**Hand-over after the visit to the toy chain**

They want a palm-sized toy quadcopter for children of eight and up, flown in living rooms by people who have never flown one. They would take 200,000 a year.

**What it has to do**
- Take off, hold its height and land by itself at the press of a button. A beginner can't manage the throttle.
- Hover for six minutes on a charge, and still climb when the cell is nearly flat.
- Show in flight which end is the front.
- Obey their existing 2.4 GHz hand controller at 20 m.

**Size and mass**
- The pack has a window 80 mm square and 25 mm deep. The aircraft must lie in it with its propellers fitted and free to turn.
- It may weigh 18 g at most. They want it to bounce off people and furniture.

**Power**
- One 3.7 V lithium cell, which is what their safety file covers.
- It is charged in the aircraft, within 90 minutes, by the plain 5 V USB lead they already pack. That lead ends in a two-pin plug of 1.25 mm pitch, PicoBlade pattern.

**Rough use**
- It will hit walls daily and must survive a 1.5 m fall onto a hard floor.
- Propellers will get broken. A parent must be able to fit a spare without tools.
- The cell must not come out without a tool.

**Cost**
- Six dollars ex works for the aircraft, without controller and lead. They compared us with two other offers on this figure, so treat it as firm.

**Our side**
- We are a toy maker: we mould plastics and assemble by hand. A mould can have one side action at most, and the line has no station for curing glue.

# The design

## What the aircraft has to lift

I aim at 16.4 g, which leaves 1.6 g under the limit. The four motors take 6 g without leads, the cell 3.5 g and the two halves of the body, with the hoop round the propellers, about 3.6 g. The board, propellers, leads and screws share the rest.

- **Hover:** 16.4 / 4 = 4.1 g of lift per rotor.
- **Climb on a flat cell:** clearly more than 16.4 g in all at 3.4 V.
- **Energy:** I reckon 3.5 W for hovering at 15 g, which makes 3.5 × (16.4 / 15)^1.5 = 4.0 W here, or 0.40 Wh in six minutes. A 115 mAh cell holds 3.7 × 0.115 = 0.43 Wh. A 100 mAh cell would fall short: 0.37 Wh, where the craft at 15.8 g needs 0.38 Wh.
- **Fall:** 0.0164 × 9.81 × 1.5 = 0.24 J into a foot, the hoop or, upside down, also the hubs, which end level with it.

## Four rotors in an 80 mm square

Hover power at a given weight falls as the rotor grows. With 39 mm propellers on a 41 mm motor square the craft measures 80 mm and touches the pack. With 25 mm propellers, hovering needs about 4.0 × 35 / 25 = 5.6 W, and 0.43 Wh lasts 4.6 minutes.

I take 35 mm propellers on a 37 mm square. That makes 72 mm over the swept circles, with 4 mm free on each side in the pack and about 2 mm between neighbouring tips. The blades' low edges pass about 1 mm above the canopy's tail.

Bare blades can cut a finger or injure an eye, so a hoop moulded with the upper shell surrounds the propellers. It is 1 mm thick and 2.4 mm high, and stands 1.4 mm outside the blade tips. The craft then measures 77 mm, with 1.5 mm free on each side in the pack. Two spokes from each pod carry the hoop. They pass 2 mm under the blades and cover about 3 % of each swept circle. Hoop and spokes weigh 0.8 g. Above and below, the blades stay open, and a finger fits between the spokes. The hoop guards the sides only, and how well it keeps fingers out there has to be tested.

## The main choices

| Choice | Taken | Rejected, and why |
|---|---|---|
| Drive | Brushed coreless motor, propeller on its shaft | Brushless: a six-transistor bridge per motor, 24 in all against 4, which the price won't bear. Geared: a pinion, a gear and a second shaft at every corner |
| Frame | Two shells round a small board | Board as frame: to reach the motors it needs a blank of at least 43 × 43 mm, nearly twice the area of 30 × 32 mm, and it still needs motor holders |
| Closing | Four clips and four screws | Clips alone open with a fingernail, so the cell could come out. Screws alone sit 10 to 11 mm inboard of the motors and leave the seam free there |
| Shell material | PP | ABS: the same shells weigh about 4.2 g instead of 3.6 g, and the clips have to bend |

## Rotor, motor and what holds them

At 3.7 V each propeller is reckoned to lift 6.6 g at 32,500 rpm. It needs 0.25 mN m there, and the motor is rated for 0.35 and stalls at 0.75. Four rotors lift 4 × 6.6 = 26 g, or 1.6 times the weight. At 3.4 V the estimate is 5.8 g each, 1.4 times. Flight has to confirm these figures.

The 6 × 12 mm motor brings its own bronze sleeves. Its can is pushed from below into a 6.05 mm socket in the upper shell, where six crush ribs stand at 5.9 mm. A thumb should manage the push (about 30 N, estimated), and no glue is needed. The can stops on a lip, so lift presses it against the lip and not out of its seat.

A leg of the lower shell cages the can's lower end, and three windows in it open the can to the air. Two ribs stand 0.2 mm under the motor's cap. When a parent pushes a spare propeller on, they carry the push into the foot.

The propeller's bore has three flats, 0.05 mm tight on the 0.8 mm shaft. The bore's floor sets the height.

## The stack between floor and seam

The height adds up from the floor: 0.9 mm of air, a 0.8 mm cradle floor, the 7 mm cell, a 2.2 mm gap and the 0.8 mm board. That puts the seam at 11.7 mm. The hubs and the hoop end at 21 mm. With so little air the cradle can touch the floor in a fall, so the drop test must look at the cell too.

The cell lies low, with its middle 0.55 mm behind the crossing of the motor diagonals, so the craft needs little trim. The gap holds the processor, and 0.6 mm stays free under it for the cell to swell.

The board's edge lies between the rims of the two shells, and its holes fit over the upper shell's bosses. It therefore needs no screws of its own.

## Holding height

I measure height with a pressure sensor, which propeller gusts can disturb. It sits on the board's underside with an open-cell foam pad over its port. A larger, 3 mm pad fills the 2.2 mm gap beside it and keeps the cell from rattling.

## A clip that opens at the pod

Each clip is a 0.7 mm band on two posts, standing clear of the leg. Its hook overlaps a tab of the upper shell by 0.3 mm, so the band must tilt out by that much. I estimate 1 N and about 2 % strain, rising to 3 % at a post's corner, still to be tested.

The hook dips as the band tilts, so it stands 0.3 mm above the tab. Without that play it could not snap in before the seam shuts. The price is that the seam at a pod can open 0.3 mm before the hook bears.

## Current, leads and charging

Four stalled motors draw 4 × 1.2 = 4.8 A, and the cell gives 5.7 A in bursts. The processor reads a shunt and cuts the motors after 0.3 s of a jam.

Each motor has two 0.5 mm leads. They rise in a channel, 1.3 to 1.5 mm wide, on the leg's inner side, which a 3 mm funnel opens at the top, and are soldered to the board's arm. The cell's two 1.1 mm leads are soldered beside the charging socket. There are no plugs inside: they would add cost and grams.

The charger on the board takes the plain 5 V and gives 0.115 A, so the 115 mAh cell needs an hour plus the final taper. A cell charged while still hot from a flight can catch fire. A thermistor on its protection board therefore holds the charger off above 45 °C, by a 0.5 mm lead of its own. The socket faces the tail, and cheeks of the lower shell stand behind its ears to take the plug's pull. The slide switch sits above it, under the canopy. The aerial, about 28 mm of wire, runs under the canopy from nose to tail.

## Pieces and processes at 200,000 a year

| Piece | Material | Process | What it asks of the shape |
|---|---|---|---|
| Upper shell | PP | Injection moulded, one slide | 0.8 mm walls, 1.5° draft; the slide forms the nose vents and draws back under the hoop; the spokes stand beside the clips' tabs, so that steel reaches these from above |
| Lower shell | PP | Injection moulded, no slide | Openings that let steel reach under the hooks |
| Propellers, two of each hand | PA6 | Injection moulded | 0.6 mm thick at mid-span |
| Flight board | FR4 | Etched, routed, reflowed | All eleven motor and cell leads on the underside |
| Cell pad, barometer pad | Foam | Die cut | Plain outlines |

Two propeller moulds serve all four corners. Each runs in green for the front and black for the rear, so orientation costs no extra tool.

Bought in: motors of two senses, the cell, tape, socket, switch and 1.2 × 4.5 mm tapping screws.

## Bench order and repair

1. Fit switch, socket, aerial and foam pads to the board.
2. Lay the upper shell upside down in a nest that bears the four pods and leaves room for the shafts; on a flat bench the push on the motors would bend the hoop's spokes. Drop the board over the shell's bosses.
3. Push in the motors. Pips on two arms mark the places of the anticlockwise ones; they face down here, so the nest must repeat them.
4. Solder all eleven leads on the open underside, then fold the cell onto its pad.
5. Slide the lower shell over the motors until it clips, and drive the screws.
6. Press on the propellers. The anticlockwise ones carry pips too.

With the lower shell off, the motors stay in their sockets. Replacing one means soldering.

## Check against the brief

These verdicts are for the aircraft with its hoop and the 115 mAh cell.

| Target | Verdict |
|---|---|
| 80 mm square, 25 mm deep | Met: 77 mm over the hoop and 21 mm |
| 18 g | Not shown yet: the estimate of 16.4 g leaves only 9 %. To be weighed; above 18 g, the shells must get lighter |
| Six minutes' hover | To be tested: it takes 0.40 of 0.43 Wh, a thin margin, and at 4.0 / 0.43 = 9 C a cell gives less than its rating. If its discharge curve falls short, the craft needs a larger cell or less weight |
| Climb on a nearly flat cell | To be tested: 4 × 5.8 / 16.4 = 1.4 times the weight, estimated |
| Automatic take-off, height and landing | To be tested |
| Front visible in flight | To be tested: green propellers and lamps in front, black propellers and red lamps behind, but the lamps shine downward only. If the colours don't show from above, the board needs lamps on its top too, and the upper shell openings over them |
| Controller at 20 m | To be tested |
| One 3.7 V cell; customer's lead and plug | Met |
| Charge within 90 minutes | To be tested: 60 minutes plus taper, and the wait for a hot cell to cool must fit in as well |
| Daily knocks, 1.5 m fall | To be tested, also upside down, where the hubs pass the blow to the shafts; the hoop strikes a wall first. If the motors suffer, the hoop must rise above the hubs |
| Spare propeller without tools | Press fit; pull-off force to be tested |
| Cell held by tool only | Met: four screws |
| One side action, no curing glue | Met |
| Six dollars | Not costed. Served by brushed direct drive, the small board, two propeller moulds and no plugs inside; the hoop, the larger cell and the thermistor add to it. Suppliers' prices at 200,000 a year must settle it before release |

The trade-offs I accept are soldered motors, the 0.3 mm of play at the clips, and a hoop that can be replaced only with the whole upper shell. The cradle only 0.9 mm off the floor stays open: if the drop test harms the cell, the legs must grow, and the pack leaves 4 mm of height for that.

We can't release the aircraft for sale until a test has shown that the hoop keeps fingers and eyes from the blades. As drawn it can't do so from above or below: it needs grilles there, which aren't in the model yet, or proof that the turning blades injure neither.

design.py (build123d, millimetres) builds the pieces and their assembly, and ends with product, the parts list, where each made piece names the folder of its shop programs. Its other words: bodies: what moves as one, the first standing still; joins: how the copies of a body hold; joints: a tree, each at 0 in the pose drawn; stops: copies that meet at the end of a range; cables: drawn only; order: each copy with the way it comes from, and how far; show: about six seconds of the product at work; yearly: how many are made in a year; spec: the ratings, loads, sizes and flows of such a product; drives: what moves each axis; balances: it walks, flies, swims or balances. Part 1 of 2:

FILE: design.py
"""Nano quadcopter: two moulded shells round one flight board, a pouch cell and four direct-drive rotors."""
import functools
import math

from build123d import *


# ---- Layout: the nose points to -y; the right half is given, the left is its mirror image ----
MOTOR_PITCH = 37
SEAM_Z = 11.7  # where the shells meet, and the top of the board
WALL = 0.8
DRAFT = 1.5
INSIDE_R = 0.25
HALF = MOTOR_PITCH / 2
FRONT_BOSS, REAR_BOSS = (10.9, -10.2), (9.8, 13.4)
CORNERS = {"front left": (-1, -1), "front right": (1, -1), "rear right": (1, 1), "rear left": (-1, 1)}
SENSE = {corner: x * y for corner, (x, y) in CORNERS.items()}  # 1: the rotor turns anticlockwise, seen from above
BLADE_ANGLE = {"front left": -46, "front right": 45, "rear right": -46, "rear left": 42}
# Plan of both shells from nose to tail: x, y, corner radius. The arms end inside the pods.
PLAN = [(0, -13.3, 2), (7.7, -10.7, 0), (16.6, -19.3, 0), (19.4, -16.6, 0), (9.6, -4.5, 12), (9.6, 9.4, 4.5),
        (19, 16, 0), (17, 19.9, 0), (5.3, 14.8, 1.5), (3.4, 16.5, 1.5)]

# ---- Upper shell ----
# Canopy and deck at even steps along y: y, crown z, shoulder x and z, foot x and z
CANOPY = [(-20, 14.9, 4.6, 14.8, 7.6, 14.5), (-16, 15.1, 4.6, 14.9, 7.6, 14.6), (-12, 15.7, 4.8, 15.5, 7.7, 15),
          (-8, 16.8, 5.4, 16.5, 7.8, 15.6), (-4, 17.6, 5.7, 17.2, 7.8, 15.5), (0, 18, 5.8, 17.5, 7.7, 15.1),
          (4, 18.2, 5.5, 17.7, 7.4, 15.1), (8, 18.3, 4.7, 17.9, 6.6, 15.3), (12, 18.3, 3.4, 18, 5.2, 15.5),
          (16, 18.3, 2.5, 18, 3.8, 15.6), (20, 18.3, 2.3, 17.9, 3.5, 15.6)]
ARM_TOP_Z, DECK_X, DECK_EDGE_R, TAIL_EDGE_R = 14.4, 12, 0.7, 0.3
BROW_Z, BROW_LEAN, BROW_EDGE_R = 13, 14, 0.3  # above this line the nose leans back
NOTCH_Z, NOTCH_RISE, NOTCH_FLARE = 14.3, 23, 24  # V facets where the front arms leave the nose
VENT_X, VENT_Z = (1.7, 5.4), (12.3, 12.8)
RING_R, RING_TOP_Z = 4, 14.5
COLLAR_R, COLLAR_TOP_Z, COLLAR_EDGE_R, COLLAR_HOLE_R = 3.65, 17, 0.4, 2
SOCKET_D, SOCKET_GRIP, LEAD_IN = 6.05, 2.8, 0.3
CRUSH_RIBS, CRUSH_RIB_R, CRUSH_D = 6, 0.3, 5.9  # the ribs' crests are 0.1 tight on the can: a thumb pushes it home with about 30 N
TAB_W, TAB_R, TAB_Z = 3, 4.35, (12.3, 13, 13.4)  # foot of the ramp, its crest, the catch face; under the band
TAB_SPAN = math.degrees(TAB_W / 2 / RING_R)
PIP_D, PIP_H, ARM_PIP_AT = 0.9, 0.15, 5.8  # a pip marks each arm that takes an anticlockwise motor and propeller
BOSS_D, BOSS_END_Z, PILOT_D, PILOT_TOP_Z = 2.6, 9.8, 1, 14
BOSS_RIB, BOSS_RIB_REACH = 0.8, 3.4
KNOB_SLOT_W, KNOB_SLOT_Z = 3.5, 13.1
GUARD_R, GUARD_Z = (19, 20), (18.6, 21)  # the hoop round the propellers; its radii are taken from the nearest motor's axis
SPOKE_W, SPOKE_Z = 1.2, (15, 16.5, 19)  # a spoke's underside, its top under the blades, and its end inside the hoop

# ---- Lower shell ----
TRAY_Z, TRAY_EDGE_R = 9.7, 0.4
CRADLE_W, CRADLE_Y, CRADLE_Z = 17.8, (-10.4, 12), 0.9
CRADLE_EDGE_R, CRADLE_BILGE_R = 1.4, 1.6
GAP_X, GAP_TOP_Z, GAP_R = (1.7, 5.5), 8, 0.4
GAP_END_Y = -7  # from here back the floor under the cell is closed
BAY_W, BAY_Z, BAY_END_Y, BAY_R = 9.5, 6.6, 16.25, 1.2  # housing of the charging socket: its cheeks and floor take the plug's pull and wrench
MOUTH_W = 4.6
LEG_END_R, LEG_END_Z, LEG_EDGE_R, LEG_BORE_R = 3.65, 2, 0.4, 3.01
WINDOW_W, WINDOW_TOP_Z, WINDOW_IN_R = 2.7, 9.4, 2.7
FOOT_D = 2.5
FIN_W, FIN_Z = 2.8, (LEG_END_Z, 6.5, TRAY_Z + 0.3)
FRONT_FIN, REAR_FIN = (4.4, 5.6, 7.9), (4.3, 4.9, 6.7)  # reach from the motor's axis at those heights
FIN_WALL, FIN_EDGE_R = 0.6, 0.7
CHANNEL_W, CHANNEL_Z, FUNNEL_W = 1.6, 2.75, 3  # way of the motor leads, and its mouth that gathers them as the shell goes on
TROUGH_W, TROUGH_X, TROUGH_Z = 2.3, (2.1, 4.9), 10  # room under the motor leads' solder joints, from the boss outward
AERIAL_ROOM_D = 1.6  # round the aerial's solder joint
REST_W, REST_R, REST_PLAY = 0.8, 1, 0.2  # two ribs under the motor's cap lead a push on the shaft into the foot
# The clip is a band on two posts. It stands clear of the leg and tilts out over the tab, and its hook dips as it does.
CLIP_R, CLIP_Z, CLIP_SPAN, CLIP_EDGE_R = (4.4, 5.1), (11, 14.4), 68, 0.3  # span: degrees to each side of the diagonal
CLIP_POST, CLIP_FOOT_Z, CLIP_ROOT_Z = 14, 9.6, 10.3  # a post's width in degrees; its underside, and where it leaves the leg
HOOK_R, HOOK_SPAN, HOOK_PLAY = 4.05, 18, 0.3  # the hook inside the band, and its play over the tab, which takes up that dip
POST_D, POST_Z, HEAD_SEAT_Z, HEAD_ROOM_D, SCREW_HOLE_D = 3.9, 8, 9, 2.55, 1.4
LIGHT_SLOT_W, LIGHT_SLOT_L, LIGHT_SLOT_R = 1.5, 2.9, 0.4

# ---- Propeller ----
PROP_D, HUB_D, HUB_Z, HUB_EDGE_R, HUB_VENT_D = 35, 2.9, (17, 21), 0.3, 0.5
HUB_BORE, HUB_GRIP_D = 0.85, 0.75  # three flats in the bore are 0.05 tight on the shaft, whose end is the hub's stop
BLADE_LAND, BLADE_CAMBER, BLADE_TIP_R = 0.2, 0.055, 0.6
# radius, chord, angle of pitch, thickness, height of the chord's middle
BLADE = [(0.7, 2.5, 38, 0.7, 19.7), (2.5, 3.3, 29, 0.65, 19.7), (5, 4.2, 21, 0.6, 19.7), (8, 4.7, 17, 0.6, 19.7), (11, 4.6, 14, 0.6, 19.7),
         (14.5, 4, 12, 0.5, 19.7), (17.6, 2.9, 11, 0.4, 19.7)]  # 0.6 at mid-span, the least wall of nylon, and cambered to make up for it
BLADE_PIP_ROW = 2  # a pip under each blade of the anticlockwise propeller matches those on the arms

# ---- Motor: coreless 6 x 12, measured from its front face ----
MOTOR_Z = 16.2
CAN_D, CAN_L, CAN_WALL, NOSE_D, NOSE_H = 6, 12, 0.2, 2.2, 0.5
SHAFT_D, SHAFT_OUT, SHAFT_IN = 0.8, 4, 11.8
CAP_PROUD, CAP_PLUG, CAP_POCKET_D, LEAD_EXIT_R = 0.6, 1.6, 4.4, 1.5
TUBE_D, TUBE_L, BUSH_D, BUSH_L = 1.9, 8.6, 1.4, 1.2
MAGNET_D, MAGNET_Z = 4.2, (-8.2, -1)
COIL_D, COIL_BORE, COIL_Z = 5.3, 4.6, (-9.8, -1.2)
COMMUTATOR_D, COMMUTATOR_END, COIL_DISC, BRUSH_D, BRUSH_Z = 1.5, -11.5, 0.7, 0.2, -11

# ---- Board and what it carries ----
BOARD_T, BOARD_INSET, BOARD_TAIL_Y, BOARD_HOLE_D, BOARD_CORNER_R = 0.8, 0.05, 15.5, 2.8, 0.5
BOARD_Z = SEAM_Z - BOARD_T
BOARD_ARM = 3.7
MOTOR_PAD, MOTOR_PAD_OUT, MOTOR_PAD_PITCH = (1.1, 0.8), 2.8, 1.2
CELL_PAD, CELL_PAD_SIZE = (4.7, 10.2), (2.2, 1.6)
AERIAL_PAD, AERIAL_HOLE = (0, -11.4), 0.5
FRONT_LED, REAR_LED = (9.3, -7.1), (6.4, 12.4)
SOCKET_Y, SOCKET_BODY, SOCKET_EARS = 13.1, (4.25, 4.2, 3.4), (7.65, 2.8, 2.2)  # Molex PicoBlade 53261, 1.25 pitch
SOCKET_PITCH = 1.25
SWITCH_Y, SWITCH_BODY, SWITCH_TRAVEL, KNOB = 13.1, (6.7, 2.6, 1.4), 1.5, (1.3, 2.5, 0.8)
PEG_PITCH, PEG_Y, PEG_D, PEG_L, PEG_HOLE = 3, 0.33, 0.75, 0.5, 0.9  # the switch's two locating pegs
BIG_PAD, BIG_PAD_AT = (10.4, 9, 3), (1.4, -4.9)
SMALL_PAD, SMALL_PAD_AT = (3.6, 6.2, 2), (-5.9, -3.5)  # open-cell foam, pressed 38 % over the barometer and bare of adhesive there
PAD_CORNER_R = 0.5
CELL_W, CELL_L, CELL_T, CELL_EDGE_R, CELL_FRONT_Y = 15, 19.5, 7, 1.6, -9.2  # size 701518 with its protection board; 0.6 is free under the processor for swelling
CELL_HEAD_L, CELL_HEAD_T, CELL_HEAD_R, TAPE_T = 4, 5, 1.2, 0.1  # the taped end
CELL_Z = CRADLE_Z + WALL
SCREW_D, SCREW_L, SCREW_HEAD_D, SCREW_HEAD_H = 1.2, 4.5, 2.3, 1
MOTOR_LEAD_D, CELL_LEAD_D, AERIAL_D = 0.5, 1.1, 0.5
LEAD_BEND_R = 1.65
LEAD_HEEL = (1.85, 4.7)  # from the motor's axis, height: centre of the leads' bend round the cap
CELL_TAB_X, CELL_TAB_Y = 5.2, {1: 7.2, -1: 9.6}  # where the plus and the minus lead leave the tape
CELL_LEAD_RISE = 8.5  # the length over which a lead climbs to its pad
SENSOR_PAD, SENSOR_LEAD_RISE = (6.7, 7.5), 5.5  # the same for the thermistor's lead
AERIAL = [(*AERIAL_PAD, SEAM_Z), (0, -11, 13.3), (0, -9, 14.7), (0, -3, 16), (0, 5, 16.6), (0, 14.5, 16.7)]  # under the canopy

ON_BASE = (Align.CENTER, Align.CENTER, Align.MIN)


def tan(degrees):
    return math.tan(math.radians(degrees))


def motor_at(corner):
    return Vector(*CORNERS[corner]) * HALF


def boss_at(corner):
    side, end = CORNERS[corner]
    x, y = FRONT_BOSS if end < 0 else REAR_BOSS
    return Vector(side * x, y)


def heading(way):
    return math.degrees(math.atan2(way.Y, way.X))


def along_arm(corner):
    """On the motor's axis, with x pointing up the arm to the boss."""
    return Location(motor_at(corner), (0, 0, heading(boss_at(corner) - motor_at(corner))))


def outward(corner):
    """On the motor's axis, with x pointing out along the diagonal."""
    return Location(motor_at(corner), (0, 0, heading(motor_at(corner))))


def from_boss(corner):
    """On the boss, with x pointing down the arm to the motor."""
    return Location(boss_at(corner), (0, 0, heading(motor_at(corner) - boss_at(corner))))


def spot(place, x, y, z):
    return (place * Pos(x, y, z)).position


def moved_left(before, point, after, by):
    """A polygon's corner when both its sides move to their left."""
    a, b = ((Vector(*q[:2]) - Vector(*p[:2])).normalized() for p, q in ((before, point), (point, after)))
    return Vector(*point[:2]) + Vector(-a.Y - b.Y, a.X + b.X) * (by / (1 + a.dot(b))), a.cross(b).Z > 0


def plan(inset, z, nose_back=0):
    """The shells' outline at height z, drawn in by inset."""
    half = [(x, y + nose_back * (k < 2), r) for k, (x, y, r) in enumerate(PLAN)]
    ring = half + [(-x, y, r) for x, y, r in half[:0:-1]]
    moved = [moved_left(ring[k - 1], ring[k], ring[(k + 1) % len(ring)], inset) for k in range(len(ring))]
    with BuildSketch(Plane.XY.offset(z)) as outline:
        Polygon(*[point for point, _ in moved], align=None)
        for (point, convex), (_, _, r) in zip(moved, ring):
            if r:
                fillet(outline.vertices().sort_by_distance(point)[0], r - inset if convex else r + inset)
    return outline.sketch


def canopy_section(row, inset):
    y, crown, shoulder_x, shoulder_z, foot_x, foot_z = row
    half = [(HALF + 3, ARM_TOP_Z), (DECK_X + 3, ARM_TOP_Z), (DECK_X, ARM_TOP_Z), (foot_x, foot_z),
            (0.65 * shoulder_x + 0.35 * foot_x, 0.6 * shoulder_z + 0.4 * foot_z), (shoulder_x, shoulder_z),
            (shoulder_x - 0.9, shoulder_z + 0.35 * (crown - shoulder_z)), (shoulder_x * 0.3, crown)]
    line = half + [(-x, z) for x, z in half[::-1]]
    poles = [moved_left(*line[k - 1:k + 2], inset)[0] for k in range(1, len(line) - 1)]
    poles = [Vector(line[0][0], ARM_TOP_Z - inset), *poles, Vector(line[-1][0], ARM_TOP_Z - inset)]
    with BuildSketch(Plane.XZ.offset(-y)) as section:
        with BuildLine():
            BSpline(poles, [0, 0, *range(len(poles) - 1), len(poles) - 2, len(poles) - 2], 2)
            Polyline(poles[-1], (poles[-1].X, TRAY_Z), (poles[0].X, TRAY_Z), poles[0])
        make_face()
    return section.sketch


@functools.cache
def hull(inset=0):
    """Canopy, deck and arms as one solid; with an inset, the room inside them."""
    top, corner_x, corner_y = COLLAR_TOP_Z + 2, *PLAN[1][:2]
    brow = plan(inset + (BROW_Z - SEAM_Z) * tan(DRAFT), BROW_Z)
    with BuildPart() as body:
        loft([plan(inset, SEAM_Z - inset), brow, plan(inset + (top - SEAM_Z) * tan(DRAFT), top, (top - BROW_Z) * tan(BROW_LEAN))], ruled=True)
        loft([canopy_section(row, inset) for row in CANOPY], mode=Mode.INTERSECT)
        if not inset:
            fillet([body.edges().sort_by_distance((side * PLAN[4][0], 3, top))[0] for side in (-1, 1)], DECK_EDGE_R)
            fillet(body.edges().sort_by_distance((0, PLAN[-1][1], top))[0], TAIL_EDGE_R)
            fillet([body.edges().sort_by_distance((x, -HALF, top))[0] for x in (-DECK_X, 0, DECK_X)], BROW_EDGE_R)
        else:
            fillet([body.edges().sort_by_distance((side * PLAN[4][0], 3, top))[0] for side in (-1, 1)], INSIDE_R)
        for side in (-1, 1):
            valley = Plane((side * corner_x, corner_y, NOTCH_Z - 1.2 * inset), x_dir=(1, 0, 0), z_dir=(0, -1, -tan(NOTCH_RISE)))
            with BuildSketch(valley.offset(-5)):
                Polygon((0, 0), (7, 7 * tan(NOTCH_FLARE)), (7, 7), (-7, 7), (-7, 7 * tan(NOTCH_FLARE)), align=None)
            extrude(amount=14, mode=Mode.SUBTRACT)
    return body.part


def turned(profile):
    """A solid of revolution about z from (radius, z) points."""
    with BuildPart() as body:
        with BuildSketch(Plane.XZ):
            Polygon(*profile, align=None)
        revolve(axis=Axis.Z)
    return body.part


def sector(profile, span, rounds=()):
    """Part of a ring, span degrees to each side of x, from (radius, z) points; rounds: (a point's number, its radius)."""
    with BuildPart() as body:
        with BuildSketch(Plane.XZ.rotated((0, 0, -span))) as section:
            Polygon(*profile, align=None)
            for k, r in rounds:
                fillet(section.vertices().sort_by_distance(profile[k])[0], r)
        revolve(axis=Axis.Z, revolution_arc=2 * span)
    return body.part


def pip(root):
    """A low round mark on z = 0, reaching root into the wall that carries it."""
    return turned([(0, -root), (PIP_D / 2, -root), (PIP_D / 2 - 0.02, PIP_H / 3), (PIP_D / 4, PIP_H), (0, PIP_H)])


def drafted(x, y, z, radius=0, taper=DRAFT):
    """A block between the given x and y, of that size at z[0] and narrowing toward z[1]."""
    with BuildPart() as block:
        with BuildSketch(Plane.XY.offset(z[0])) as base:
            with Locations((sum(x) / 2, sum(y) / 2)):
                Rectangle(abs(x[1] - x[0]), abs(y[1] - y[0]))
            if radius:
                fillet(base.vertices(), radius)
        extrude(amount=z[1] - z[0], taper=taper)
    return block.part


def pod():
    """Ring, collar and the tab that the clip catches, with x pointing outward."""
    ring_top_r = RING_R - (RING_TOP_Z - SEAM_Z) * tan(DRAFT / 2)
    collar_foot_z = RING_TOP_Z + RING_R - COLLAR_R
    with BuildPart() as body:
        add(turned([(0, SEAM_Z), (RING_R, SEAM_Z), (ring_top_r, RING_TOP_Z), (COLLAR_R + 0.04, collar_foot_z),
                    (COLLAR_R, COLLAR_TOP_Z), (0, COLLAR_TOP_Z)]))
        fillet(body.edges().sort_by(Axis.Z)[-1], COLLAR_EDGE_R)
        add(sector([(RING_R - 0.3, TAB_Z[0] - 0.6), (TAB_R, TAB_Z[1]), (TAB_R, TAB_Z[2]), (RING_R - 0.3, TAB_Z[2])], TAB_SPAN))
    return body.part


def socket_bore():
    """A lead-in, the straight seat with the ribs that grip the can, and the lip that it stops on."""
    r = SOCKET_D / 2
    with BuildPart() as bore:
        add(turned([(0, SEAM_Z), (r + LEAD_IN, SEAM_Z), (r + 0.08, SEAM_Z + LEAD_IN), (r, MOTOR_Z - SOCKET_GRIP), (r, MOTOR_Z),
                    (COLLAR_HOLE_R, MOTOR_Z), (COLLAR_HOLE_R - 0.03, COLLAR_TOP_Z), (0, COLLAR_TOP_Z)]))
        fillet(bore.edges().filter_by(GeomType.CIRCLE).sort_by_distance((r, 0, MOTOR_Z))[0], INSIDE_R)
        with PolarLocations(CRUSH_D / 2 + CRUSH_RIB_R, CRUSH_RIBS, 180 / CRUSH_RIBS):
            add(turned([(0, MOTOR_Z - SOCKET_GRIP - 1), (CRUSH_RIB_R, MOTOR_Z - SOCKET_GRIP), (CRUSH_RIB_R, COLLAR_TOP_Z), (0, COLLAR_TOP_Z)]), mode=Mode.SUBTRACT)
    return bore.part


def vents():
    """The two narrow openings under the nose; they let the barometer breathe."""
    with BuildPart() as slits:
        with BuildSketch(Plane.XZ.offset(-PLAN[0][1])):
            with GridLocations(sum(VENT_X), 0, 2, 1):
                with Locations((0, sum(VENT_Z) / 2)):
                    Rectangle(VENT_X[1] - VENT_X[0], VENT_Z[1] - VENT_Z[0])
        extrude(amount=-3, taper=DRAFT / 2)
    return slits.part


def knob_slot():
    return drafted((-KNOB_SLOT_W / 2, KNOB_SLOT_W / 2), (SWITCH_Y, PLAN[-1][1] + 1), (SEAM_Z, KNOB_SLOT_Z))


def pilot_hole():
    return turned([(0, BOSS_END_Z), (PILOT_D / 2 + 0.2, BOSS_END_Z), (PILOT_D / 2, BOSS_END_Z + LEAD_IN),
                   (PILOT_D / 2 - 0.03, PILOT_TOP_Z), (0, PILOT_TOP_Z)])


def spoke():
    """A spoke of the guard, with x pointing outward: its root runs down the pod's ring, its end rises into the hoop."""
    (inner, outer), (low, high, top), root = GUARD_R, SPOKE_Z, RING_R - 0.6
    with BuildPart() as body:
        with BuildSketch(Plane.XZ):
            Polygon((root, SEAM_Z), (RING_R + 0.05, SEAM_Z), (RING_R + 0.15, low), (outer - 0.1, low), (outer - 0.15, top),
                    (inner + 0.05, top), (inner, high), (root, high), align=None)
        extrude(amount=SPOKE_W, both=True)
        add(drafted((0, outer + 1), (-SPOKE_W / 2, SPOKE_W / 2), (SEAM_Z, top + 1), taper=DRAFT / 2), mode=Mode.INTERSECT)
    return body.part


def guard():
    """The hoop round the four propellers, on two spokes from each pod that stand beside its tab."""
    inner, outer = HALF + GUARD_R[0], HALF + GUARD_R[1]
    with BuildPart() as hoop:
        add(drafted((-outer, outer), (-outer, outer), GUARD_Z, GUARD_R[1]))
        add(drafted((-inner, inner), (-inner, inner), GUARD_Z[::-1], GUARD_R[0]), mode=Mode.SUBTRACT)
        with Locations(*[outward(corner) * Rot(0, 0, turn) for corner in CORNERS for turn in (-45, 45)]):
            add(spoke())
    return hoop.part


@functools.cache
def make_upper_shell():
    with BuildPart() as within:  # bosses and ribs end inside the wall
        add(hull(WALL / 2))
        with Locations((0, 0, BOSS_END_Z - 1)):
            Box(MOTOR_PITCH, MOTOR_PITCH, SEAM_Z - BOSS_END_Z + 0.9, align=ON_BASE)
    with BuildPart() as bosses:
        with Locations(*map(from_boss, CORNERS)):
            add(turned([(0, BOSS_END_Z), (BOSS_D / 2 - 0.2, BOSS_END_Z), (BOSS_D / 2 - 0.03, BOSS_END_Z + LEAD_IN),
                        (BOSS_D / 2, SEAM_Z), (BOSS_D / 2 + 0.05, COLLAR_TOP_Z), (0, COLLAR_TOP_Z)]))
            add(drafted((-BOSS_RIB / 2, BOSS_RIB / 2), (-BOSS_RIB_REACH, BOSS_RIB_REACH), (COLLAR_TOP_Z, SEAM_Z), taper=DRAFT / 2))
        add(within.part, mode=Mode.INTERSECT)
    with BuildPart() as shell:
        add(hull())
        add(hull(WALL), mode=Mode.SUBTRACT)
        with Locations(*map(outward, CORNERS)):
            add(pod())
            add(socket_bore(), mode=Mode.SUBTRACT)
        add(guard())
        add(bosses.part)
        with Locations(*map(from_boss, CORNERS)):
            add(pilot_hole(), mode=Mode.SUBTRACT)
        with Locations(*[along_arm(corner) * Pos(ARM_PIP_AT, 0, ARM_TOP_Z) for corner in CORNERS if SENSE[corner] > 0]):
            add(pip(WALL / 4))
        add(vents(), mode=Mode.SUBTRACT)
        add(knob_slot(), mode=Mode.SUBTRACT)
    return shell.part


def board_bounds(play=0):
    """What the board keeps of the shells' plan: short arms."""
    with BuildSketch() as bounds:
        Rectangle(MOTOR_PITCH, MOTOR_PITCH)
        for corner in CORNERS:
            with Locations(from_boss(corner) * Pos(BOARD_ARM + play, 0)):
                Rectangle(16, 16, align=(Align.MIN, Align.CENTER), mode=Mode.SUBTRACT)
    return bounds.sketch


def tray(inset=0):
    """The flat X under board and arms; with an inset, the room inside it."""
    bottom = TRAY_Z + inset
    with BuildPart() as body:
        loft([plan(inset + (SEAM_Z - bottom) * tan(DRAFT), bottom), plan(inset, SEAM_Z)], ruled=True)
        if not inset:
            chamfer([e for e in body.faces().sort_by(Axis.Z)[0].edges() if min(math.dist(tuple(e.center())[:2], tuple(motor_at(c))[:2]) for c in CORNERS) > 2], TRAY_EDGE_R)
    return body.part


def cradle(inset=0):
    """The cell's box and, behind it, the bay of the charging socket; with an inset, the room inside them."""
    top, w = BOARD_Z if inset else TRAY_Z + WALL, CRADLE_W / 2 - inset
    with BuildPart() as body:
        add(drafted((-w, w), (CRADLE_Y[0] + inset, CRADLE_Y[1] - inset), (top, CRADLE_Z + inset)))
        fillet(body.faces().sort_by(Axis.Z)[0].edges().filter_by(Axis.Y), CRADLE_BILGE_R - inset)
        for end in body.faces().filter_by(lambda f: abs(f.normal_at().Y) > 0.9):
            rim = body.faces().sort_by_distance(end.center())[0].edges().sort_by(Axis.Z)[:-1]
            fillet(rim, CRADLE_EDGE_R - inset)
        add(socket_bay(inset))
    return body.part


def fin(corner, inset=0):
    """The cover of the motor leads, with x pointing up the arm; with an inset, the channel inside it."""
    (z0, z1, z2), (r0, r1, r2) = FIN_Z, FRONT_FIN if CORNERS[corner][1] < 0 else REAR_FIN
    width, floor = (CHANNEL_W, CHANNEL_Z) if inset else (FIN_W, z0)
    top = SEAM_Z if inset else z2
    with BuildPart() as body:
        with BuildSketch(Plane.XZ):
            with BuildLine():
                ThreePointArc((r0 - inset, floor), (r1 - inset, z1 + inset / 2), (r2 - inset, z2 + inset))
                Polyline((r2 - inset, z2 + inset), *([(r2 - inset, top)] if inset else []), (1, top), (1, floor), (r0 - inset, floor))
            make_face()
        extrude(amount=width, both=True)
        add(drafted((0, r2 + 2), (-width / 2, width / 2), (SEAM_Z, floor), taper=DRAFT * 2 / 3), mode=Mode.INTERSECT)
        if not inset:
            fillet(body.edges().filter_by(lambda e: e.geom_type != GeomType.LINE and e.center().X > r0), FIN_EDGE_R)
        else:
            with BuildSketch(Plane.YZ.offset(1)):  # the funnel
                Polygon((-FUNNEL_W / 2, top), (-width / 2 + 0.1, TRAY_Z), (width / 2 - 0.1, TRAY_Z), (FUNNEL_W / 2, top), align=None)
            extrude(amount=RING_R - 0.9)
    return body.part


def trough():
    """Room under a motor's two solder joints, with x pointing down the arm."""
    return drafted(TROUGH_X, (-TROUGH_W / 2, TROUGH_W / 2), (BOARD_Z, TROUGH_Z), INSIDE_R)


def keel():
    """The wall under the trough, from the screw's post to the fin."""
    w = TROUGH_W / 2 + FIN_WALL
    return drafted((0.5, TROUGH_X[1] + WALL), (-w, w), (TRAY_Z + 0.1, TROUGH_Z - FIN_WALL), taper=30)


def leg():
    with BuildPart() as body:
        add(turned([(0, LEG_END_Z), (LEG_END_R, LEG_END_Z), (RING_R, SEAM_Z), (0, SEAM_Z)]))
        fillet(body.edges().sort_by(Axis.Z)[0], LEG_EDGE_R)
        with BuildSketch(Plane.XZ):
            with BuildLine():
                toe = RadiusArc((0, 0), (FOOT_D / 2, FOOT_D / 2), -FOOT_D / 2)
                Polyline(toe @ 1, (FOOT_D / 2 + 0.1, LEG_END_Z), (0, LEG_END_Z), (0, 0))
            make_face()
        revolve(axis=Axis.Z)
    return body.part


def leg_bore():
    """The motor's room in a leg, with x pointing up the arm."""
    with BuildPart() as room:
        add(turned([(0, CHANNEL_Z), (LEG_BORE_R, CHANNEL_Z), (LEG_BORE_R + 0.1, SEAM_Z - 2 * LEAD_IN), (LEG_BORE_R + 0.1 + LEAD_IN, SEAM_Z), (0, SEAM_Z)]))
        fillet(room.edges().sort_by(Axis.Z)[0], INSIDE_R)
        with PolarLocations(0, 2, 90):
            add(drafted((REST_R, LEG_END_R), (-REST_W / 2, REST_W / 2), (CHANNEL_Z, MOTOR_Z - CAN_L - CAP_PROUD - REST_PLAY)), mode=Mode.SUBTRACT)
    return room.part


def clip():
    """The band on its two posts, which hooks over the upper shell's tab, with x pointing outward."""
    (inner, outer), (low, high), catch, in_leg = CLIP_R, CLIP_Z, TAB_Z[2] + HOOK_PLAY, RING_R - 0.3
    with BuildPart() as band:
        add(sector([(in_leg, CLIP_FOOT_Z), (outer - 0.04, CLIP_FOOT_Z), (outer, SEAM_Z), (outer - 0.04, high), (inner, high), (inner, CLIP_ROOT_Z), (in_leg, CLIP_ROOT_Z)],
                   CLIP_SPAN, [(1, WALL), (3, CLIP_EDGE_R), (5, CLIP_EDGE_R)]))
        add(sector([(in_leg - 1, CLIP_FOOT_Z - 1), (outer + 1, CLIP_FOOT_Z - 1), (outer + 1, low), (in_leg - 1, low)], CLIP_SPAN - CLIP_POST), mode=Mode.SUBTRACT)
        add(sector([(HOOK_R, catch), (inner + 0.2, catch), (inner + 0.2, high), (inner - 0.05, high), (HOOK_R + 0.01, catch + 0.4)], HOOK_SPAN))
    return band.part


def screw_seat():
    """Pocket for the boss from above, and the hole for the screw."""
    r = BOARD_HOLE_D / 2
    return turned([(0, HEAD_SEAT_Z), (SCREW_HOLE_D / 2, HEAD_SEAT_Z), (SCREW_HOLE_D / 2 + 0.02, BOSS_END_Z), (r - 0.05, BOSS_END_Z), (r, BOARD_Z), (0, BOARD_Z)])


def light_slots():
    """Openings under the four lamps."""
    w, l, deep = LIGHT_SLOT_W / 2, LIGHT_SLOT_L / 2, (BOARD_Z, TRAY_Z)
    with BuildPart() as slots:
        for side in (-1, 1):
            add(drafted((side * (FRONT_LED[0] - 3), side * (FRONT_LED[0] + w)), (FRONT_LED[1] - l, FRONT_LED[1] + l), deep, LIGHT_SLOT_R))
            add(drafted((side * REAR_LED[0] - w, side * REAR_LED[0] + w), (REAR_LED[1] - 3, REAR_LED[1] + l), deep, LIGHT_SLOT_R))
    return slots.part


def aerial_room():
    x, y = AERIAL_PAD
    return Pos(x, y) * turned([(0, TRAY_Z), (AERIAL_ROOM_D / 2 - 0.03, TRAY_Z), (AERIAL_ROOM_D / 2, BOARD_Z), (0, BOARD_Z)])


def socket_bay(inset=0):
    """The block round the charging socket; with an inset, the room for its ears and the mouth for its body."""
    w, deep = BAY_W / 2 - inset, (BOARD_Z, BAY_Z + inset)
    with BuildPart() as bay:
        add(drafted((-w, w), (CRADLE_Y[1] - 2, BAY_END_Y - inset), deep, INSIDE_R if inset else BAY_R))
        if inset:
            add(drafted((-MOUTH_W / 2, MOUTH_W / 2), (SOCKET_Y, BAY_END_Y + 1), deep))
    return bay.part


def cradle_gaps():
    """The two gaps between the cradle's three ribs, rounded at the top and at the ribs' ends."""
    w, lean = (GAP_X[1] - GAP_X[0]) / 2, (GAP_TOP_Z - CRADLE_Z) * tan(DRAFT)
    half = [(w - lean, GAP_TOP_Z), (w, CRADLE_Z + GAP_R), (w + GAP_R, CRADLE_Z - GAP_R / 2)]
    with BuildPart() as gaps:
        with BuildSketch(Plane.XZ.offset(-GAP_END_Y)) as outline:
            with GridLocations(sum(GAP_X), 0, 2, 1):
                Polygon(*half, *[(-x, z) for x, z in half[::-1]], align=None)
            fillet([v for row in outline.vertices().group_by(Axis.Y)[1:] for v in row], GAP_R)
        extrude(amount=GAP_END_Y - CRADLE_Y[0] + 0.3)
    return gaps.part


def board_seat():
    with BuildPart() as seat:
        with BuildSketch(Plane.XY.offset(BOARD_Z)):
            add(board_bounds(0.15))
        extrude(amount=BOARD_T)
    return seat.part


def caged_leg(corner):
    """Leg, foot, fin and clip, with windows onto the motor."""
    arm = boss_at(corner) - motor_at(corner)
    windows = [a for a in range(0, 360, 90) if Vector(1, 0).rotate(Axis.Z, a).get_angle(arm) > 45]  # the fin takes the fourth's place
    with BuildPart() as body:
        with Locations(along_arm(corner)):
            add([leg(), fin(corner)])
        with Locations(outward(corner)):
            add(clip())
        with Locations(along_arm(corner)):
            add(leg_bore(), mode=Mode.SUBTRACT)
        with Locations(*[Location(motor_at(corner), (0, 0, a)) for a in windows]):
            add(drafted((WINDOW_IN_R, RING_R + 0.3), (-WINDOW_W / 2, WINDOW_W / 2), (LEG_END_Z, WINDOW_TOP_Z), taper=DRAFT / 2), mode=Mode.SUBTRACT)
    return body.part


def screw_post(corner):
    """The post round a screw's head, and the web that ties it to the cradle."""
    side, end = CORNERS[corner]
    boss, floor, r = boss_at(corner), TRAY_Z + WALL / 2, POST_D / 2
    with BuildPart() as post:
        with Locations(Location(boss, (0, 0, heading(Vector(side * (CRADLE_W / 2 - 1), CRADLE_Y[end > 0] - end) - boss)))):
            add(turned([(0, POST_Z), (r - 0.2, POST_Z), (r - 0.05, POST_Z + 0.15), (r, floor), (r - 0.03, BOARD_Z), (0, BOARD_Z)]))
            add(drafted((0, 3), (-WALL, WALL), (floor, POST_Z + 0.3)))
    return post.part


@functools.cache
def make_lower_shell():
    with BuildPart() as shell:
        add([tray(), cradle()])
        with Locations(*map(from_boss, CORNERS)):
            add(keel())
        add([tray(WALL), board_seat()], mode=Mode.SUBTRACT)
        add([screw_post(corner) for corner in CORNERS])
        add(cradle(WALL), mode=Mode.SUBTRACT)
        with Locations(*map(from_boss, CORNERS)):
            add(screw_seat(), mode=Mode.SUBTRACT)
            add(turned([(0, POST_Z), (HEAD_ROOM_D / 2 + 0.03, POST_Z), (HEAD_ROOM_D / 2, HEAD_SEAT_Z), (0, HEAD_SEAT_Z)]), mode=Mode.SUBTRACT)
        add([cradle_gaps(), light_slots(), aerial_room()], mode=Mode.SUBTRACT)
        with Locations(*map(motor_at, CORNERS)):
            Cylinder(LEG_END_R - 0.2, SEAM_Z, align=ON_BASE, mode=Mode.SUBTRACT)
        add([caged_leg(corner) for corner in CORNERS])
        add([along_arm(corner) * fin(corner, FIN_WALL) for corner in CORNERS], mode=Mode.SUBTRACT)
        with Locations(*map(from_boss, CORNERS)):
            add(trough(), mode=Mode.SUBTRACT)
    return shell.part


def blade_line(row, across, up=0):
    """A point of a blade's section: across runs from -1 at the trailing edge to 1 at the leading edge, up from its mean line."""
    _, chord, pitch, _, z = row
    slope = math.radians(pitch)
    return (across * chord / 2 * math.cos(slope), z + across * chord / 2 * math.sin(slope) + BLADE_CAMBER * chord * (1 - across ** 2) + up)


def blade_section(row):
    radius, thick, land = row[0], row[3] / 2, BLADE_LAND / 2
    with BuildSketch(Plane.YZ.offset(radius)) as section:
        with BuildLine():
            back, face = (Bezier(*[blade_line(row, across, s * land if abs(across) == 1 else BLADE_CAMBER * row[1] * (1 / 3 + across ** 2) + s * (4 * thick - land) / 3)
                                   for across in (-1, -0.8, 0.95, 1)]) for s in (1, -1))
            Line(back @ 0, face @ 0)
            Line(back @ 1, face @ 1)
        make_face()
    return section.sketch


def hub_bore():
    """A lead-in, three flats that grip the shaft, the floor that it stops on, and the vent."""
    low, high = HUB_Z
    r, floor = HUB_BORE / 2, MOTOR_Z + SHAFT_OUT
    with BuildPart() as bore:
        with BuildSketch(Plane.XY.offset(low)):
            Circle(r)
            RegularPolygon(HUB_GRIP_D / 2, 3, major_radius=False, mode=Mode.INTERSECT)
        extrude(amount=floor - low)
        add(turned([(0, low), (r + 0.2, low), (HUB_VENT_D / 2, low + 1.5 * LEAD_IN), (HUB_VENT_D / 2, high), (0, high)]))
    return bore.part


@functools.cache
def propeller():
    """Hub and two blades that lift when they turn anticlockwise, seen from above."""
    low, high = HUB_Z
    with BuildPart() as blade:
        loft([blade_section(row) for row in BLADE])
        with BuildSketch() as trim:  # the blunt tip's rounded corners
            tip = BLADE[-1][1] / 2
            Polygon((0, -tip - PROP_D / 5), (PROP_D / 2, -tip), (PROP_D / 2, tip), (0, tip + PROP_D / 5), align=None)
            fillet(trim.vertices().group_by(Axis.X)[-1], BLADE_TIP_R)
        extrude(amount=high + 1, mode=Mode.INTERSECT)
    with BuildPart() as prop:
        add(turned([(0, low), (HUB_D / 2 - 0.05, low), (HUB_D / 2, high), (0, high)]))
        fillet(prop.edges().sort_by(Axis.Z)[-1], HUB_EDGE_R)
        with PolarLocations(0, 2):
            add(blade.part)
        add(hub_bore(), mode=Mode.SUBTRACT)
    return prop.part


def make_propeller_ccw():
    row = BLADE[BLADE_PIP_ROW]
    with BuildPart() as prop:
        add(propeller())
        with PolarLocations(0, 2):
            with Locations(Location((row[0], *blade_line(row, 0, -row[3] / 2 - PIP_H)), (180, 0, 0))):
                add(pip(row[3] * 0.75))
    return prop.part


def make_propeller_cw():
    with BuildPart() as prop:
        add(propeller())
        mirror(about=Plane.XZ, mode=Mode.REPLACE)
    return prop.part


def make_flight_board():
    with BuildPart() as board:
        with BuildSketch() as outline:
            add(plan(BOARD_INSET, 0))
            add(board_bounds(), mode=Mode.INTERSECT)
            with Locations((0, BOARD_TAIL_Y)):
                Rectangle(BAY_W + 2.5, 6, align=(Align.CENTER, Align.MIN), mode=Mode.SUBTRACT)
            fillet([outline.vertices().sort_by_distance((side * PLAN[1][0], PLAN[1][1]))[0] for side in (-1, 1)], BOARD_CORNER_R)
            with Locations(*map(boss_at, CORNERS)):
                Circle(BOARD_HOLE_D / 2, mode=Mode.SUBTRACT)
            with Locations(AERIAL_PAD):
                Circle(AERIAL_HOLE / 2, mode=Mode.SUBTRACT)
            with Locations(*[(side * PEG_PITCH / 2, SWITCH_Y + PEG_Y) for side in (-1, 1)]):
                Circle(PEG_HOLE / 2, mode=Mode.SUBTRACT)
        extrude(amount=BOARD_T)
    return board.part


def foam_pad(length, width, thick):
    with BuildPart() as pad:
        with BuildSketch():
            RectangleRounded(length, width, PAD_CORNER_R)
        extrude(amount=thick)
    return pad.part


def make_cell_pad():
    return foam_pad(*BIG_PAD)


def make_barometer_pad():
    return foam_pad(*SMALL_PAD)


# ---- Bought parts ----
def tube(outer, inner, z):
    return turned([(inner / 2, z[0]), (outer / 2, z[0]), (outer / 2, z[1]), (inner / 2, z[1])])


def make_motor_can():
    """The drawn can with its bearing tube."""
    r, bore = CAN_D / 2, CAN_D / 2 - CAN_WALL
    with BuildPart() as can:
        add(turned([(r, -CAN_L), (r, 0), (NOSE_D / 2, 0), (NOSE_D / 2, NOSE_H), (BUSH_D / 2, NOSE_H), (BUSH_D / 2, -TUBE_L),
                    (TUBE_D / 2, -TUBE_L), (TUBE_D / 2, -2 * CAN_WALL), (bore, -2 * CAN_WALL), (bore, -CAN_L)]))
        fillet(can.edges().filter_by(GeomType.CIRCLE).group_by(Axis.Z)[-2].sort_by(SortBy.RADIUS)[-1], 2 * CAN_WALL)
    return can.part


def make_motor_magnet():
    return tube(MAGNET_D, TUBE_D, MAGNET_Z)


def make_motor_bush():
    return tube(BUSH_D, SHAFT_D + 0.06, (0, BUSH_L))


def make_motor_cap():
    """The end cap: it holds the brushes and takes the shaft's thrust."""
    r, bore = CAN_D / 2, CAN_D / 2 - CAN_WALL
    with BuildPart() as cap:
        add(turned([(0, -CAN_L - CAP_PROUD), (r - 0.3, -CAN_L - CAP_PROUD), (r - 0.05, -CAN_L - CAP_PROUD / 2), (r - 0.05, -CAN_L), (bore, -CAN_L),
                    (bore, CAP_PLUG - CAN_L), (CAP_POCKET_D / 2, CAP_PLUG - CAN_L), (CAP_POCKET_D / 2, -SHAFT_IN), (0, -SHAFT_IN)]))
        with Locations((0, 0, -CAN_L - CAP_PROUD)):
            with PolarLocations(r, 4, 45):  # notches where the can is staked
                Box(1, 0.7, CAP_PROUD, align=ON_BASE, mode=Mode.SUBTRACT)
    return cap.part


def make_motor_brush():
    """An L of spring wire: its post stands in the cap over a lead, its arm trails on a commutator that turns anticlockwise."""
    lean = math.degrees(math.asin((COMMUTATOR_D + BRUSH_D + 0.02) / 2 / LEAD_EXIT_R))
    with BuildPart() as brush:
        with Locations((LEAD_EXIT_R, 0, -SHAFT_IN)):
            Cylinder(BRUSH_D, SHAFT_IN + BRUSH_Z + BRUSH_D, align=ON_BASE)
        with Locations(Location((LEAD_EXIT_R, 0, BRUSH_Z), (0, 0, 180 - lean))):
            Box(1.3 * LEAD_EXIT_R, BRUSH_D, BRUSH_D, align=(Align.MIN, Align.CENTER, Align.CENTER))
    return brush.part


def make_reverse_motor_brush():
    """The clockwise motor's brush; that motor's magnet is also poled the other way."""
    with BuildPart() as brush:
        add(make_motor_brush())
        mirror(about=Plane.XZ, mode=Mode.REPLACE)
    return brush.part


def make_motor_shaft():
    r = SHAFT_D / 2
    return turned([(0, -SHAFT_IN + 0.03), (r - 0.1, -SHAFT_IN + 0.03), (r, -SHAFT_IN + 0.15), (r, SHAFT_OUT - 0.1), (r - 0.1, SHAFT_OUT), (0, SHAFT_OUT)])


def make_motor_winding():
    return tube(COIL_D, COIL_BORE, COIL_Z)


def make_motor_commutator():
    """The commutator with the disc that carries the winding."""
    low = COIL_Z[0]
    return turned([(SHAFT_D / 2, COMMUTATOR_END), (COMMUTATOR_D / 2, COMMUTATOR_END), (COMMUTATOR_D / 2, low), (COIL_BORE / 2, low),
                   (COIL_BORE / 2, low + COIL_DISC), (SHAFT_D / 2, low + COIL_DISC)])


def cell_head(skin=0):
    """The cell's tabs, folded over its protection board; with a skin, the outside of the tape round them."""
    with BuildPart() as head:
        with Locations((0, CELL_L - CELL_HEAD_L, 0.3 - skin)):
            Box(CELL_W - 0.6 + 2 * skin, CELL_HEAD_L - TAPE_T + skin, CELL_HEAD_T - 2 * (TAPE_T - skin), align=(Align.CENTER, Align.MIN, Align.MIN))
        fillet(head.edges().filter_by(Axis.Y), CELL_HEAD_R + skin)
        fillet(head.faces().sort_by(Axis.Y)[-1].edges(), CELL_HEAD_R / 3 + skin)
    return head.part


def make_cell():
    """The foil pouch with its protection board; its foot lies at y = 0."""
    with BuildPart() as pouch:
        Box(CELL_W, CELL_L - CELL_HEAD_L, CELL_T, align=(Align.CENTER, Align.MIN, Align.MIN))
        fillet(pouch.edges().filter_by(Axis.Y), CELL_EDGE_R)
        fillet(pouch.faces().sort_by(Axis.Y)[0].edges(), CELL_EDGE_R / 2)
        add(cell_head())
    return pouch.part


def make_insulating_tape():
    with BuildPart() as tape:
        add(cell_head(TAPE_T))
        add(cell_head(), mode=Mode.SUBTRACT)
    return tape.part


def make_charging_socket():
    """Molex PicoBlade 53261-0271: it stands on z = 0 with its mouth toward +y."""
    width, depth, height = SOCKET_BODY
    with BuildPart() as socket:
        with Locations((0, 0.5)):
            Box(*SOCKET_BODY, align=ON_BASE)
        with Locations((0, 0.8)):
            Box(*SOCKET_EARS, align=ON_BASE)
        with Locations((0, 1, height / 2)):
            Box(width - 1, depth - 1, height - 1, mode=Mode.SUBTRACT)
            with Locations((0, -height / 8, height / 2)):
                Box(1, depth, 1, mode=Mode.SUBTRACT)  # the key that takes the plug one way round only
        with GridLocations(SOCKET_PITCH, 0, 2, 1):
            with Locations((0, 0.4, height / 2)):
                Box(0.3, 2.4, 0.5)
            with Locations((0, -2.1, 0)):
                Box(0.3, 1.2, 0.25, align=ON_BASE)
    return socket.part


def make_switch_body():
    """A side-operated slide switch of the MSK-12C02 kind: it stands on z = 0 with its knob toward +y."""
    width, depth, height = SWITCH_BODY
    with BuildPart() as body:
        with Locations((0, 0.3)):
            Box(*SWITCH_BODY, align=ON_BASE)
            Box(width + 1, depth, 0.15, align=ON_BASE)
        with Locations(*[(x, -1.4) for x in (-2.25, -0.75, 2.25)]):
            Box(0.4, 1.2, 0.15, align=ON_BASE)
        with Locations(*[(side * PEG_PITCH / 2, PEG_Y, -PEG_L) for side in (-1, 1)]):
            Cylinder(PEG_D / 2, PEG_L, align=ON_BASE)
        with Locations((0, 0.4, height / 2)):
            Box(KNOB[0] + 1.2 + SWITCH_TRAVEL, 1.6, KNOB[2] + 0.1, mode=Mode.SUBTRACT)
        with Locations((0, depth / 2, height / 2)):
            Box(KNOB[0] + SWITCH_TRAVEL, 1, KNOB[2] + 0.1, mode=Mode.SUBTRACT)
    return body.part


def make_switch_slider():
    with BuildPart() as slider:
        with Locations((0, 0.4, SWITCH_BODY[2] / 2)):
            Box(KNOB[0] + 1.1, 1.5, KNOB[2])
            Box(KNOB[0], KNOB[1] + 1.2, KNOB[2], align=(Align.CENTER, Align.MIN, Align.CENTER))
    return slider.part


def make_screw():
    r, head = SCREW_D / 2, SCREW_HEAD_D / 2
    with BuildPart() as screw:
        add(turned([(0, -SCREW_L), (0.1, -SCREW_L), (r, 0.8 * SCREW_D - SCREW_L), (r, 0), (head, 0), (head, SCREW_HEAD_H), (0, SCREW_HEAD_H)]))
        fillet(screw.edges().sort_by(Axis.Z)[-1], 0.45)
        with Locations((0, 0, SCREW_HEAD_H)):
            with PolarLocations(0, 2, angular_range=180):
                Box(1.3, 0.3, 1.1, mode=Mode.SUBTRACT)
    return screw.part


def motor_pad(corner, lead):
    """Where a motor's lead (1: plus, -1: minus) is soldered to the board's underside."""
    return spot(from_boss(corner), MOTOR_PAD_OUT, CORNERS[corner][0] * lead * MOTOR_PAD_PITCH / 2, BOARD_Z)


def lead_bend(centre, angles):
    return [(centre[0] + LEAD_BEND_R * math.cos(a), centre[1] + LEAD_BEND_R * math.sin(a)) for a in map(math.radians, angles)]


def motor_lead(corner, lead):
    """From the cap, up the channel in the fin and flat onto its pad. The plus lead leaves the cap's far side."""
    arm, side = along_arm(corner), -CORNERS[corner][0] * lead * (MOTOR_LEAD_D / 2 + 0.1)
    on_cap = MOTOR_Z - CAN_L - CAP_PROUD - MOTOR_LEAD_D / 2
    pad = (arm.inverse() * Pos(motor_pad(corner, lead) - Vector(0, 0, MOTOR_LEAD_D / 2))).position
    start = [(-LEAD_EXIT_R, on_cap)] if lead > 0 else lead_bend(LEAD_HEEL, [-120])
    up = [*start, *lead_bend(LEAD_HEEL, range(-95, -10, 25))]
    over = lead_bend((pad.X - MOTOR_PAD[0], pad.Z - LEAD_BEND_R), range(159, 89, -23))
    way = [*[(r, side, z) for r, z in up], *[(r, side + (pad.Y - side) * k / 4, z) for k, (r, z) in enumerate(over, 1)], tuple(pad)]
    return [["frame", list(spot(arm, *point))] for point in way]


def cell_lead(side):
    """Across the cell's taped end, and in an S flat onto its pad beside the socket."""
    start = Vector(-side * CELL_TAB_X, CELL_TAB_Y[side], CELL_Z + 0.2 + CELL_HEAD_T + CELL_LEAD_D / 2)
    pad = Vector(side * CELL_PAD[0], CELL_PAD[1], BOARD_Z - CELL_LEAD_D / 2)
    rise = Vector(0, pad.Y - start.Y, pad.Z - start.Z)
    bend = [pad - Vector(side * CELL_LEAD_RISE * k / 8, 0) - rise * math.sin(k * math.pi / 16) ** 2 for k in range(8, -1, -1)]
    return [["frame", list(point)] for point in (start, *bend)]


def sensor_lead():
    """From the thermistor under the tape, in an S flat onto its pad. The minus lead is its return."""
    x, y, z = *SENSOR_PAD, BOARD_Z - MOTOR_LEAD_D / 2
    rise = z - (CELL_Z + 0.2 + CELL_HEAD_T + MOTOR_LEAD_D / 2)
    return [["frame", [x - SENSOR_LEAD_RISE * k / 8, y, z - rise * math.sin(k * math.pi / 16) ** 2]] for k in range(8, -1, -1)]

if __name__ == "__main__":
    ccw, cw, bush, brush, screw = make_propeller_ccw(), make_propeller_cw(), make_motor_bush(), make_motor_brush(), make_screw()
    can, magnet, cap = make_motor_can(), make_motor_magnet(), make_motor_cap()
    shaft, winding, commutator = make_motor_shaft(), make_motor_winding(), make_motor_commutator()
    reverse_brush = make_reverse_motor_brush()
    motors = [along_arm(corner) * Pos(0, 0, MOTOR_Z) for corner in CORNERS if SENSE[corner] > 0]
    reverse_motors = [along_arm(corner) * Pos(0, 0, MOTOR_Z) for corner in CORNERS if SENSE[corner] < 0]
    rotor = {corner: Location(motor_at(corner), (0, 0, BLADE_ANGLE[corner])) for corner in CORNERS}
    cell_place = Location((0, CELL_FRONT_Y, CELL_Z))
    assembly = Compound(children=[
        Location() * make_upper_shell(),  # Upper shell-1
        Location() * make_lower_shell(),  # Lower shell-1
        Location((0, 0, BOARD_Z)) * make_flight_board(),  # Flight board-1
        Location((0, SOCKET_Y, BOARD_Z), (0, 180, 0)) * make_charging_socket(),  # Charging socket-1
        Location((0, SWITCH_Y, SEAM_Z)) * make_switch_body(),  # Switch body-1
        Location((-SWITCH_TRAVEL / 2, SWITCH_Y, SEAM_Z)) * make_switch_slider(),  # Switch slider-1
        Location((*BIG_PAD_AT, BOARD_Z - BIG_PAD[2])) * make_cell_pad(),  # Cell pad-1
        Location((*SMALL_PAD_AT, BOARD_Z - SMALL_PAD[2])) * make_barometer_pad(),  # Barometer pad-1
        cell_place * make_cell(),  # Cell-1
        cell_place * make_insulating_tape(),  # Insulating tape-1
        *[place * can for place in motors],  # Motor can
        *[place * magnet for place in motors],  # Motor magnet
        *[place * Pos(0, 0, z) * bush for place in motors for z in (NOSE_H - BUSH_L, -TUBE_L)],  # Motor bush
        *[place * cap for place in motors],  # Motor cap
        *[place * Rot(0, 0, angle) * brush for place in motors for angle in (0, 180)],  # Motor brush
        *[place * shaft for place in motors],  # Motor shaft
        *[place * winding for place in motors],  # Motor winding
        *[place * commutator for place in motors],  # Motor commutator
        *[place * can for place in reverse_motors],  # Reverse motor can
        *[place * magnet for place in reverse_motors],  # Reverse motor magnet
        *[place * Pos(0, 0, z) * bush for place in reverse_motors for z in (NOSE_H - BUSH_L, -TUBE_L)],  # Reverse motor bush
        *[place * cap for place in reverse_motors],  # Reverse motor cap
        *[place * Rot(0, 0, angle) * reverse_brush for place in reverse_motors for angle in (0, 180)],  # Reverse motor brush
        *[place * shaft for place in reverse_motors],  # Reverse motor shaft
        *[place * winding for place in reverse_motors],  # Reverse motor winding
        *[place * commutator for place in reverse_motors],  # Reverse motor commutator
        rotor["front left"] * ccw,  # Green propeller CCW-1
        rotor["front right"] * cw,  # Green propeller CW-1
        rotor["rear right"] * ccw,  # Black propeller CCW-1
        rotor["rear left"] * cw,  # Black propeller CW-1
        *[Location((*tuple(boss_at(corner))[:2], HEAD_SEAT_Z), (180, 0, 0)) * screw for corner in CORNERS],  # Screw
    ])

# Two motors of opposite sense, told apart by the minus lead's colour. The sense is seen on the shaft's end, with plus on the red lead.
MOTOR = "coreless brushed motor 0612 {}, staked end cap, shaft 0.8, 3.7 V, 0.6 A, 48000 rpm, leads red 17 mm and {} 14 mm"
MOTORS = {"Motor": MOTOR.format("CCW (anticlockwise)", "white"), "Reverse motor": MOTOR.format("CW (clockwise)", "blue")}
MOTOR_PARTS = {
    "can": {"material": "steel, nickel plated", "finish": "nickel", "grams": 0.5},
    "magnet": {"material": "neodymium magnet", "finish": "dark grey paint", "grams": 0.58},
    "bush": {"material": "sintered bronze", "finish": "bronze", "grams": 0.01},
    "cap": {"material": "nylon", "finish": "#efe6d0 plastic", "grams": 0.05},
    "brush": {"material": "precious-metal wire", "finish": "brass", "grams": 0.002},
    "shaft": {"material": "stainless steel", "finish": "steel", "grams": 0.06},
    "winding": {"material": "copper", "finish": "copper", "grams": 0.24},
    "commutator": {"material": "nylon, silver alloy", "finish": "brass", "grams": 0.04},
}
CELL = "lithium polymer pouch cell 701518, 3.7 V, 115 mAh, 25 C, 50 C in bursts, 19.5 long with its protection board (4.28 V, 2.5 V, 6 A) and 10 kilohm NTC thermistor, 14 mm leads"
SWITCH = "slide switch SPDT MSK-12C02, surface mount with two pegs, 12 V 50 mA, knob 2.5"
GREEN, BLACK = "#8fe032 plastic", "#1c1c1e plastic"
PROPELLERS = ["Green propeller CCW-1", "Green propeller CW-1", "Black propeller CCW-1", "Black propeller CW-1"]
ROTORS = {f"{corner} rotor": (corner, propeller) for corner, propeller in zip(CORNERS, PROPELLERS)}


def motor_parts(corner, *parts):
    """The copies of these parts in a corner's motor. The first motor of each sense is in front."""
    kind, n = "Motor" if SENSE[corner] > 0 else "Reverse motor", 1 if CORNERS[corner][1] < 0 else 2
    return [f"{kind} {part}-{k}" for part in parts for k in ((2 * n - 1, 2 * n) if part in ("bush", "brush") else (n,))]


def spin(*turns):
    return {name: 360 * SENSE[corner] * n for name, corner, n in zip(ROTORS, CORNERS, turns)}


product = {
    "name": "Nano quadcopter",
    "yearly": 200000,
    "pieces": {
        "Upper shell": {"folder": "upper_shell", "material": "PP", "finish": BLACK},
        "Lower shell": {"folder": "lower_shell", "material": "PP", "finish": BLACK},
        "Green propeller CCW": {"folder": "propeller_ccw", "material": "PA6", "finish": GREEN},
        "Green propeller CW": {"folder": "propeller_cw", "material": "PA6", "finish": GREEN},
        "Black propeller CCW": {"folder": "propeller_ccw", "material": "PA6", "finish": "#38383a plastic"},
        "Black propeller CW": {"folder": "propeller_cw", "material": "PA6", "finish": "#38383a plastic"},
        "Flight board": {"folder": "flight_board", "material": "FR4", "finish": "green"},
        "Cell pad": {"folder": "cell_pad", "material": "foam", "finish": "black foam"},
        "Barometer pad": {"folder": "barometer_pad", "material": "foam", "finish": "black foam"},
        "Charging socket": {"bought": "socket Molex PicoBlade 53261-0271, 2 pins, 1.25 pitch, 1 A", "material": "nylon, tinned brass", "finish": "#efe6d0 plastic", "grams": 0.08},
        "Switch body": {"bought": SWITCH, "material": "steel, nylon", "finish": "nickel", "grams": 0.06},
        "Switch slider": {"bought": SWITCH, "material": "nylon", "finish": BLACK, "grams": 0.01},
        "Cell": {"bought": CELL, "material": "foil pouch, lithium polymer", "finish": "silver foil", "grams": 3.5},
        "Insulating tape": {"bought": "self-adhesive polyimide tape, 0.1 thick", "material": "polyimide film", "finish": "#d9a514 plastic", "grams": 0.03},
        **{f"{kind} {part}": {"bought": bought, **made_of} for kind, bought in MOTORS.items() for part, made_of in MOTOR_PARTS.items()},
        "Screw": {"bought": f"TAPPING {SCREW_D}x{SCREW_L}"},
    },
    "bodies": {
        "frame": ["Upper shell-1"],
        **{name: [*motor_parts(corner, "shaft", "winding", "commutator"), propeller] for name, (corner, propeller) in ROTORS.items()},
        "slider": ["Switch slider-1"],
    },
    "joins": [
        ["Lower shell-1", "Upper shell-1", "snap"],  # the four pod clips; four screws hold the middle
        ["Charging socket-1", "Flight board-1", "solder"],
        ["Switch body-1", "Flight board-1", "solder"],
        ["Cell pad-1", "Flight board-1", "glue"],
        ["Barometer pad-1", "Flight board-1", "glue"],
        ["Insulating tape-1", "Cell-1", "glue"],  # pads and tape are self-adhesive
        *[[*motor_parts(corner, "can"), "Upper shell-1", "press"] for corner in CORNERS],
        *[[propeller, *motor_parts(corner, "shaft"), "press"] for corner, propeller in ROTORS.values()],
    ],
    "joints": [
        *[{"name": name, "type": "hinge", "on": "frame", "moves": name, "at": [*tuple(motor_at(corner))[:2], MOTOR_Z], "axis": [0, 0, 1]}
          for name, (corner, _) in ROTORS.items()],
        {"name": "power", "type": "slide", "on": "frame", "moves": "slider", "at": [0, SWITCH_Y, SEAM_Z + SWITCH_BODY[2] / 2], "axis": [1, 0, 0],
         "range": [0, SWITCH_TRAVEL]},  # from off to on
    ],
    "stops": [{"joint": "power", "at": at, "between": ["Switch slider-1", "Switch body-1"]} for at in (0, SWITCH_TRAVEL)],
    # Direct drive: 0.69 mN m an ampere, 0.6 A rated, 1.2 A stalled, 48,000 rpm free. At 3.7 V a propeller takes 0.25 mN m and 0.44 A at
    # 32,500 rpm and lifts 6.6 g (5.8 g at 3.4 V), reckoned with a lift slope of 3.5 and a drag of 0.09 for its section. Four lift
    # 1.6 times the weight (1.4 at 3.4 V); hovering takes 25,600 rpm and 0.97 A from the cell. Estimates
    "drives": [{"joint": name, "by": motor_parts(corner, "can", "shaft"), "rated": 0.00035, "peak": 0.00075, "speed": 288000, "brake": False}
               for name, (corner, _) in ROTORS.items()],
    "balances": True,
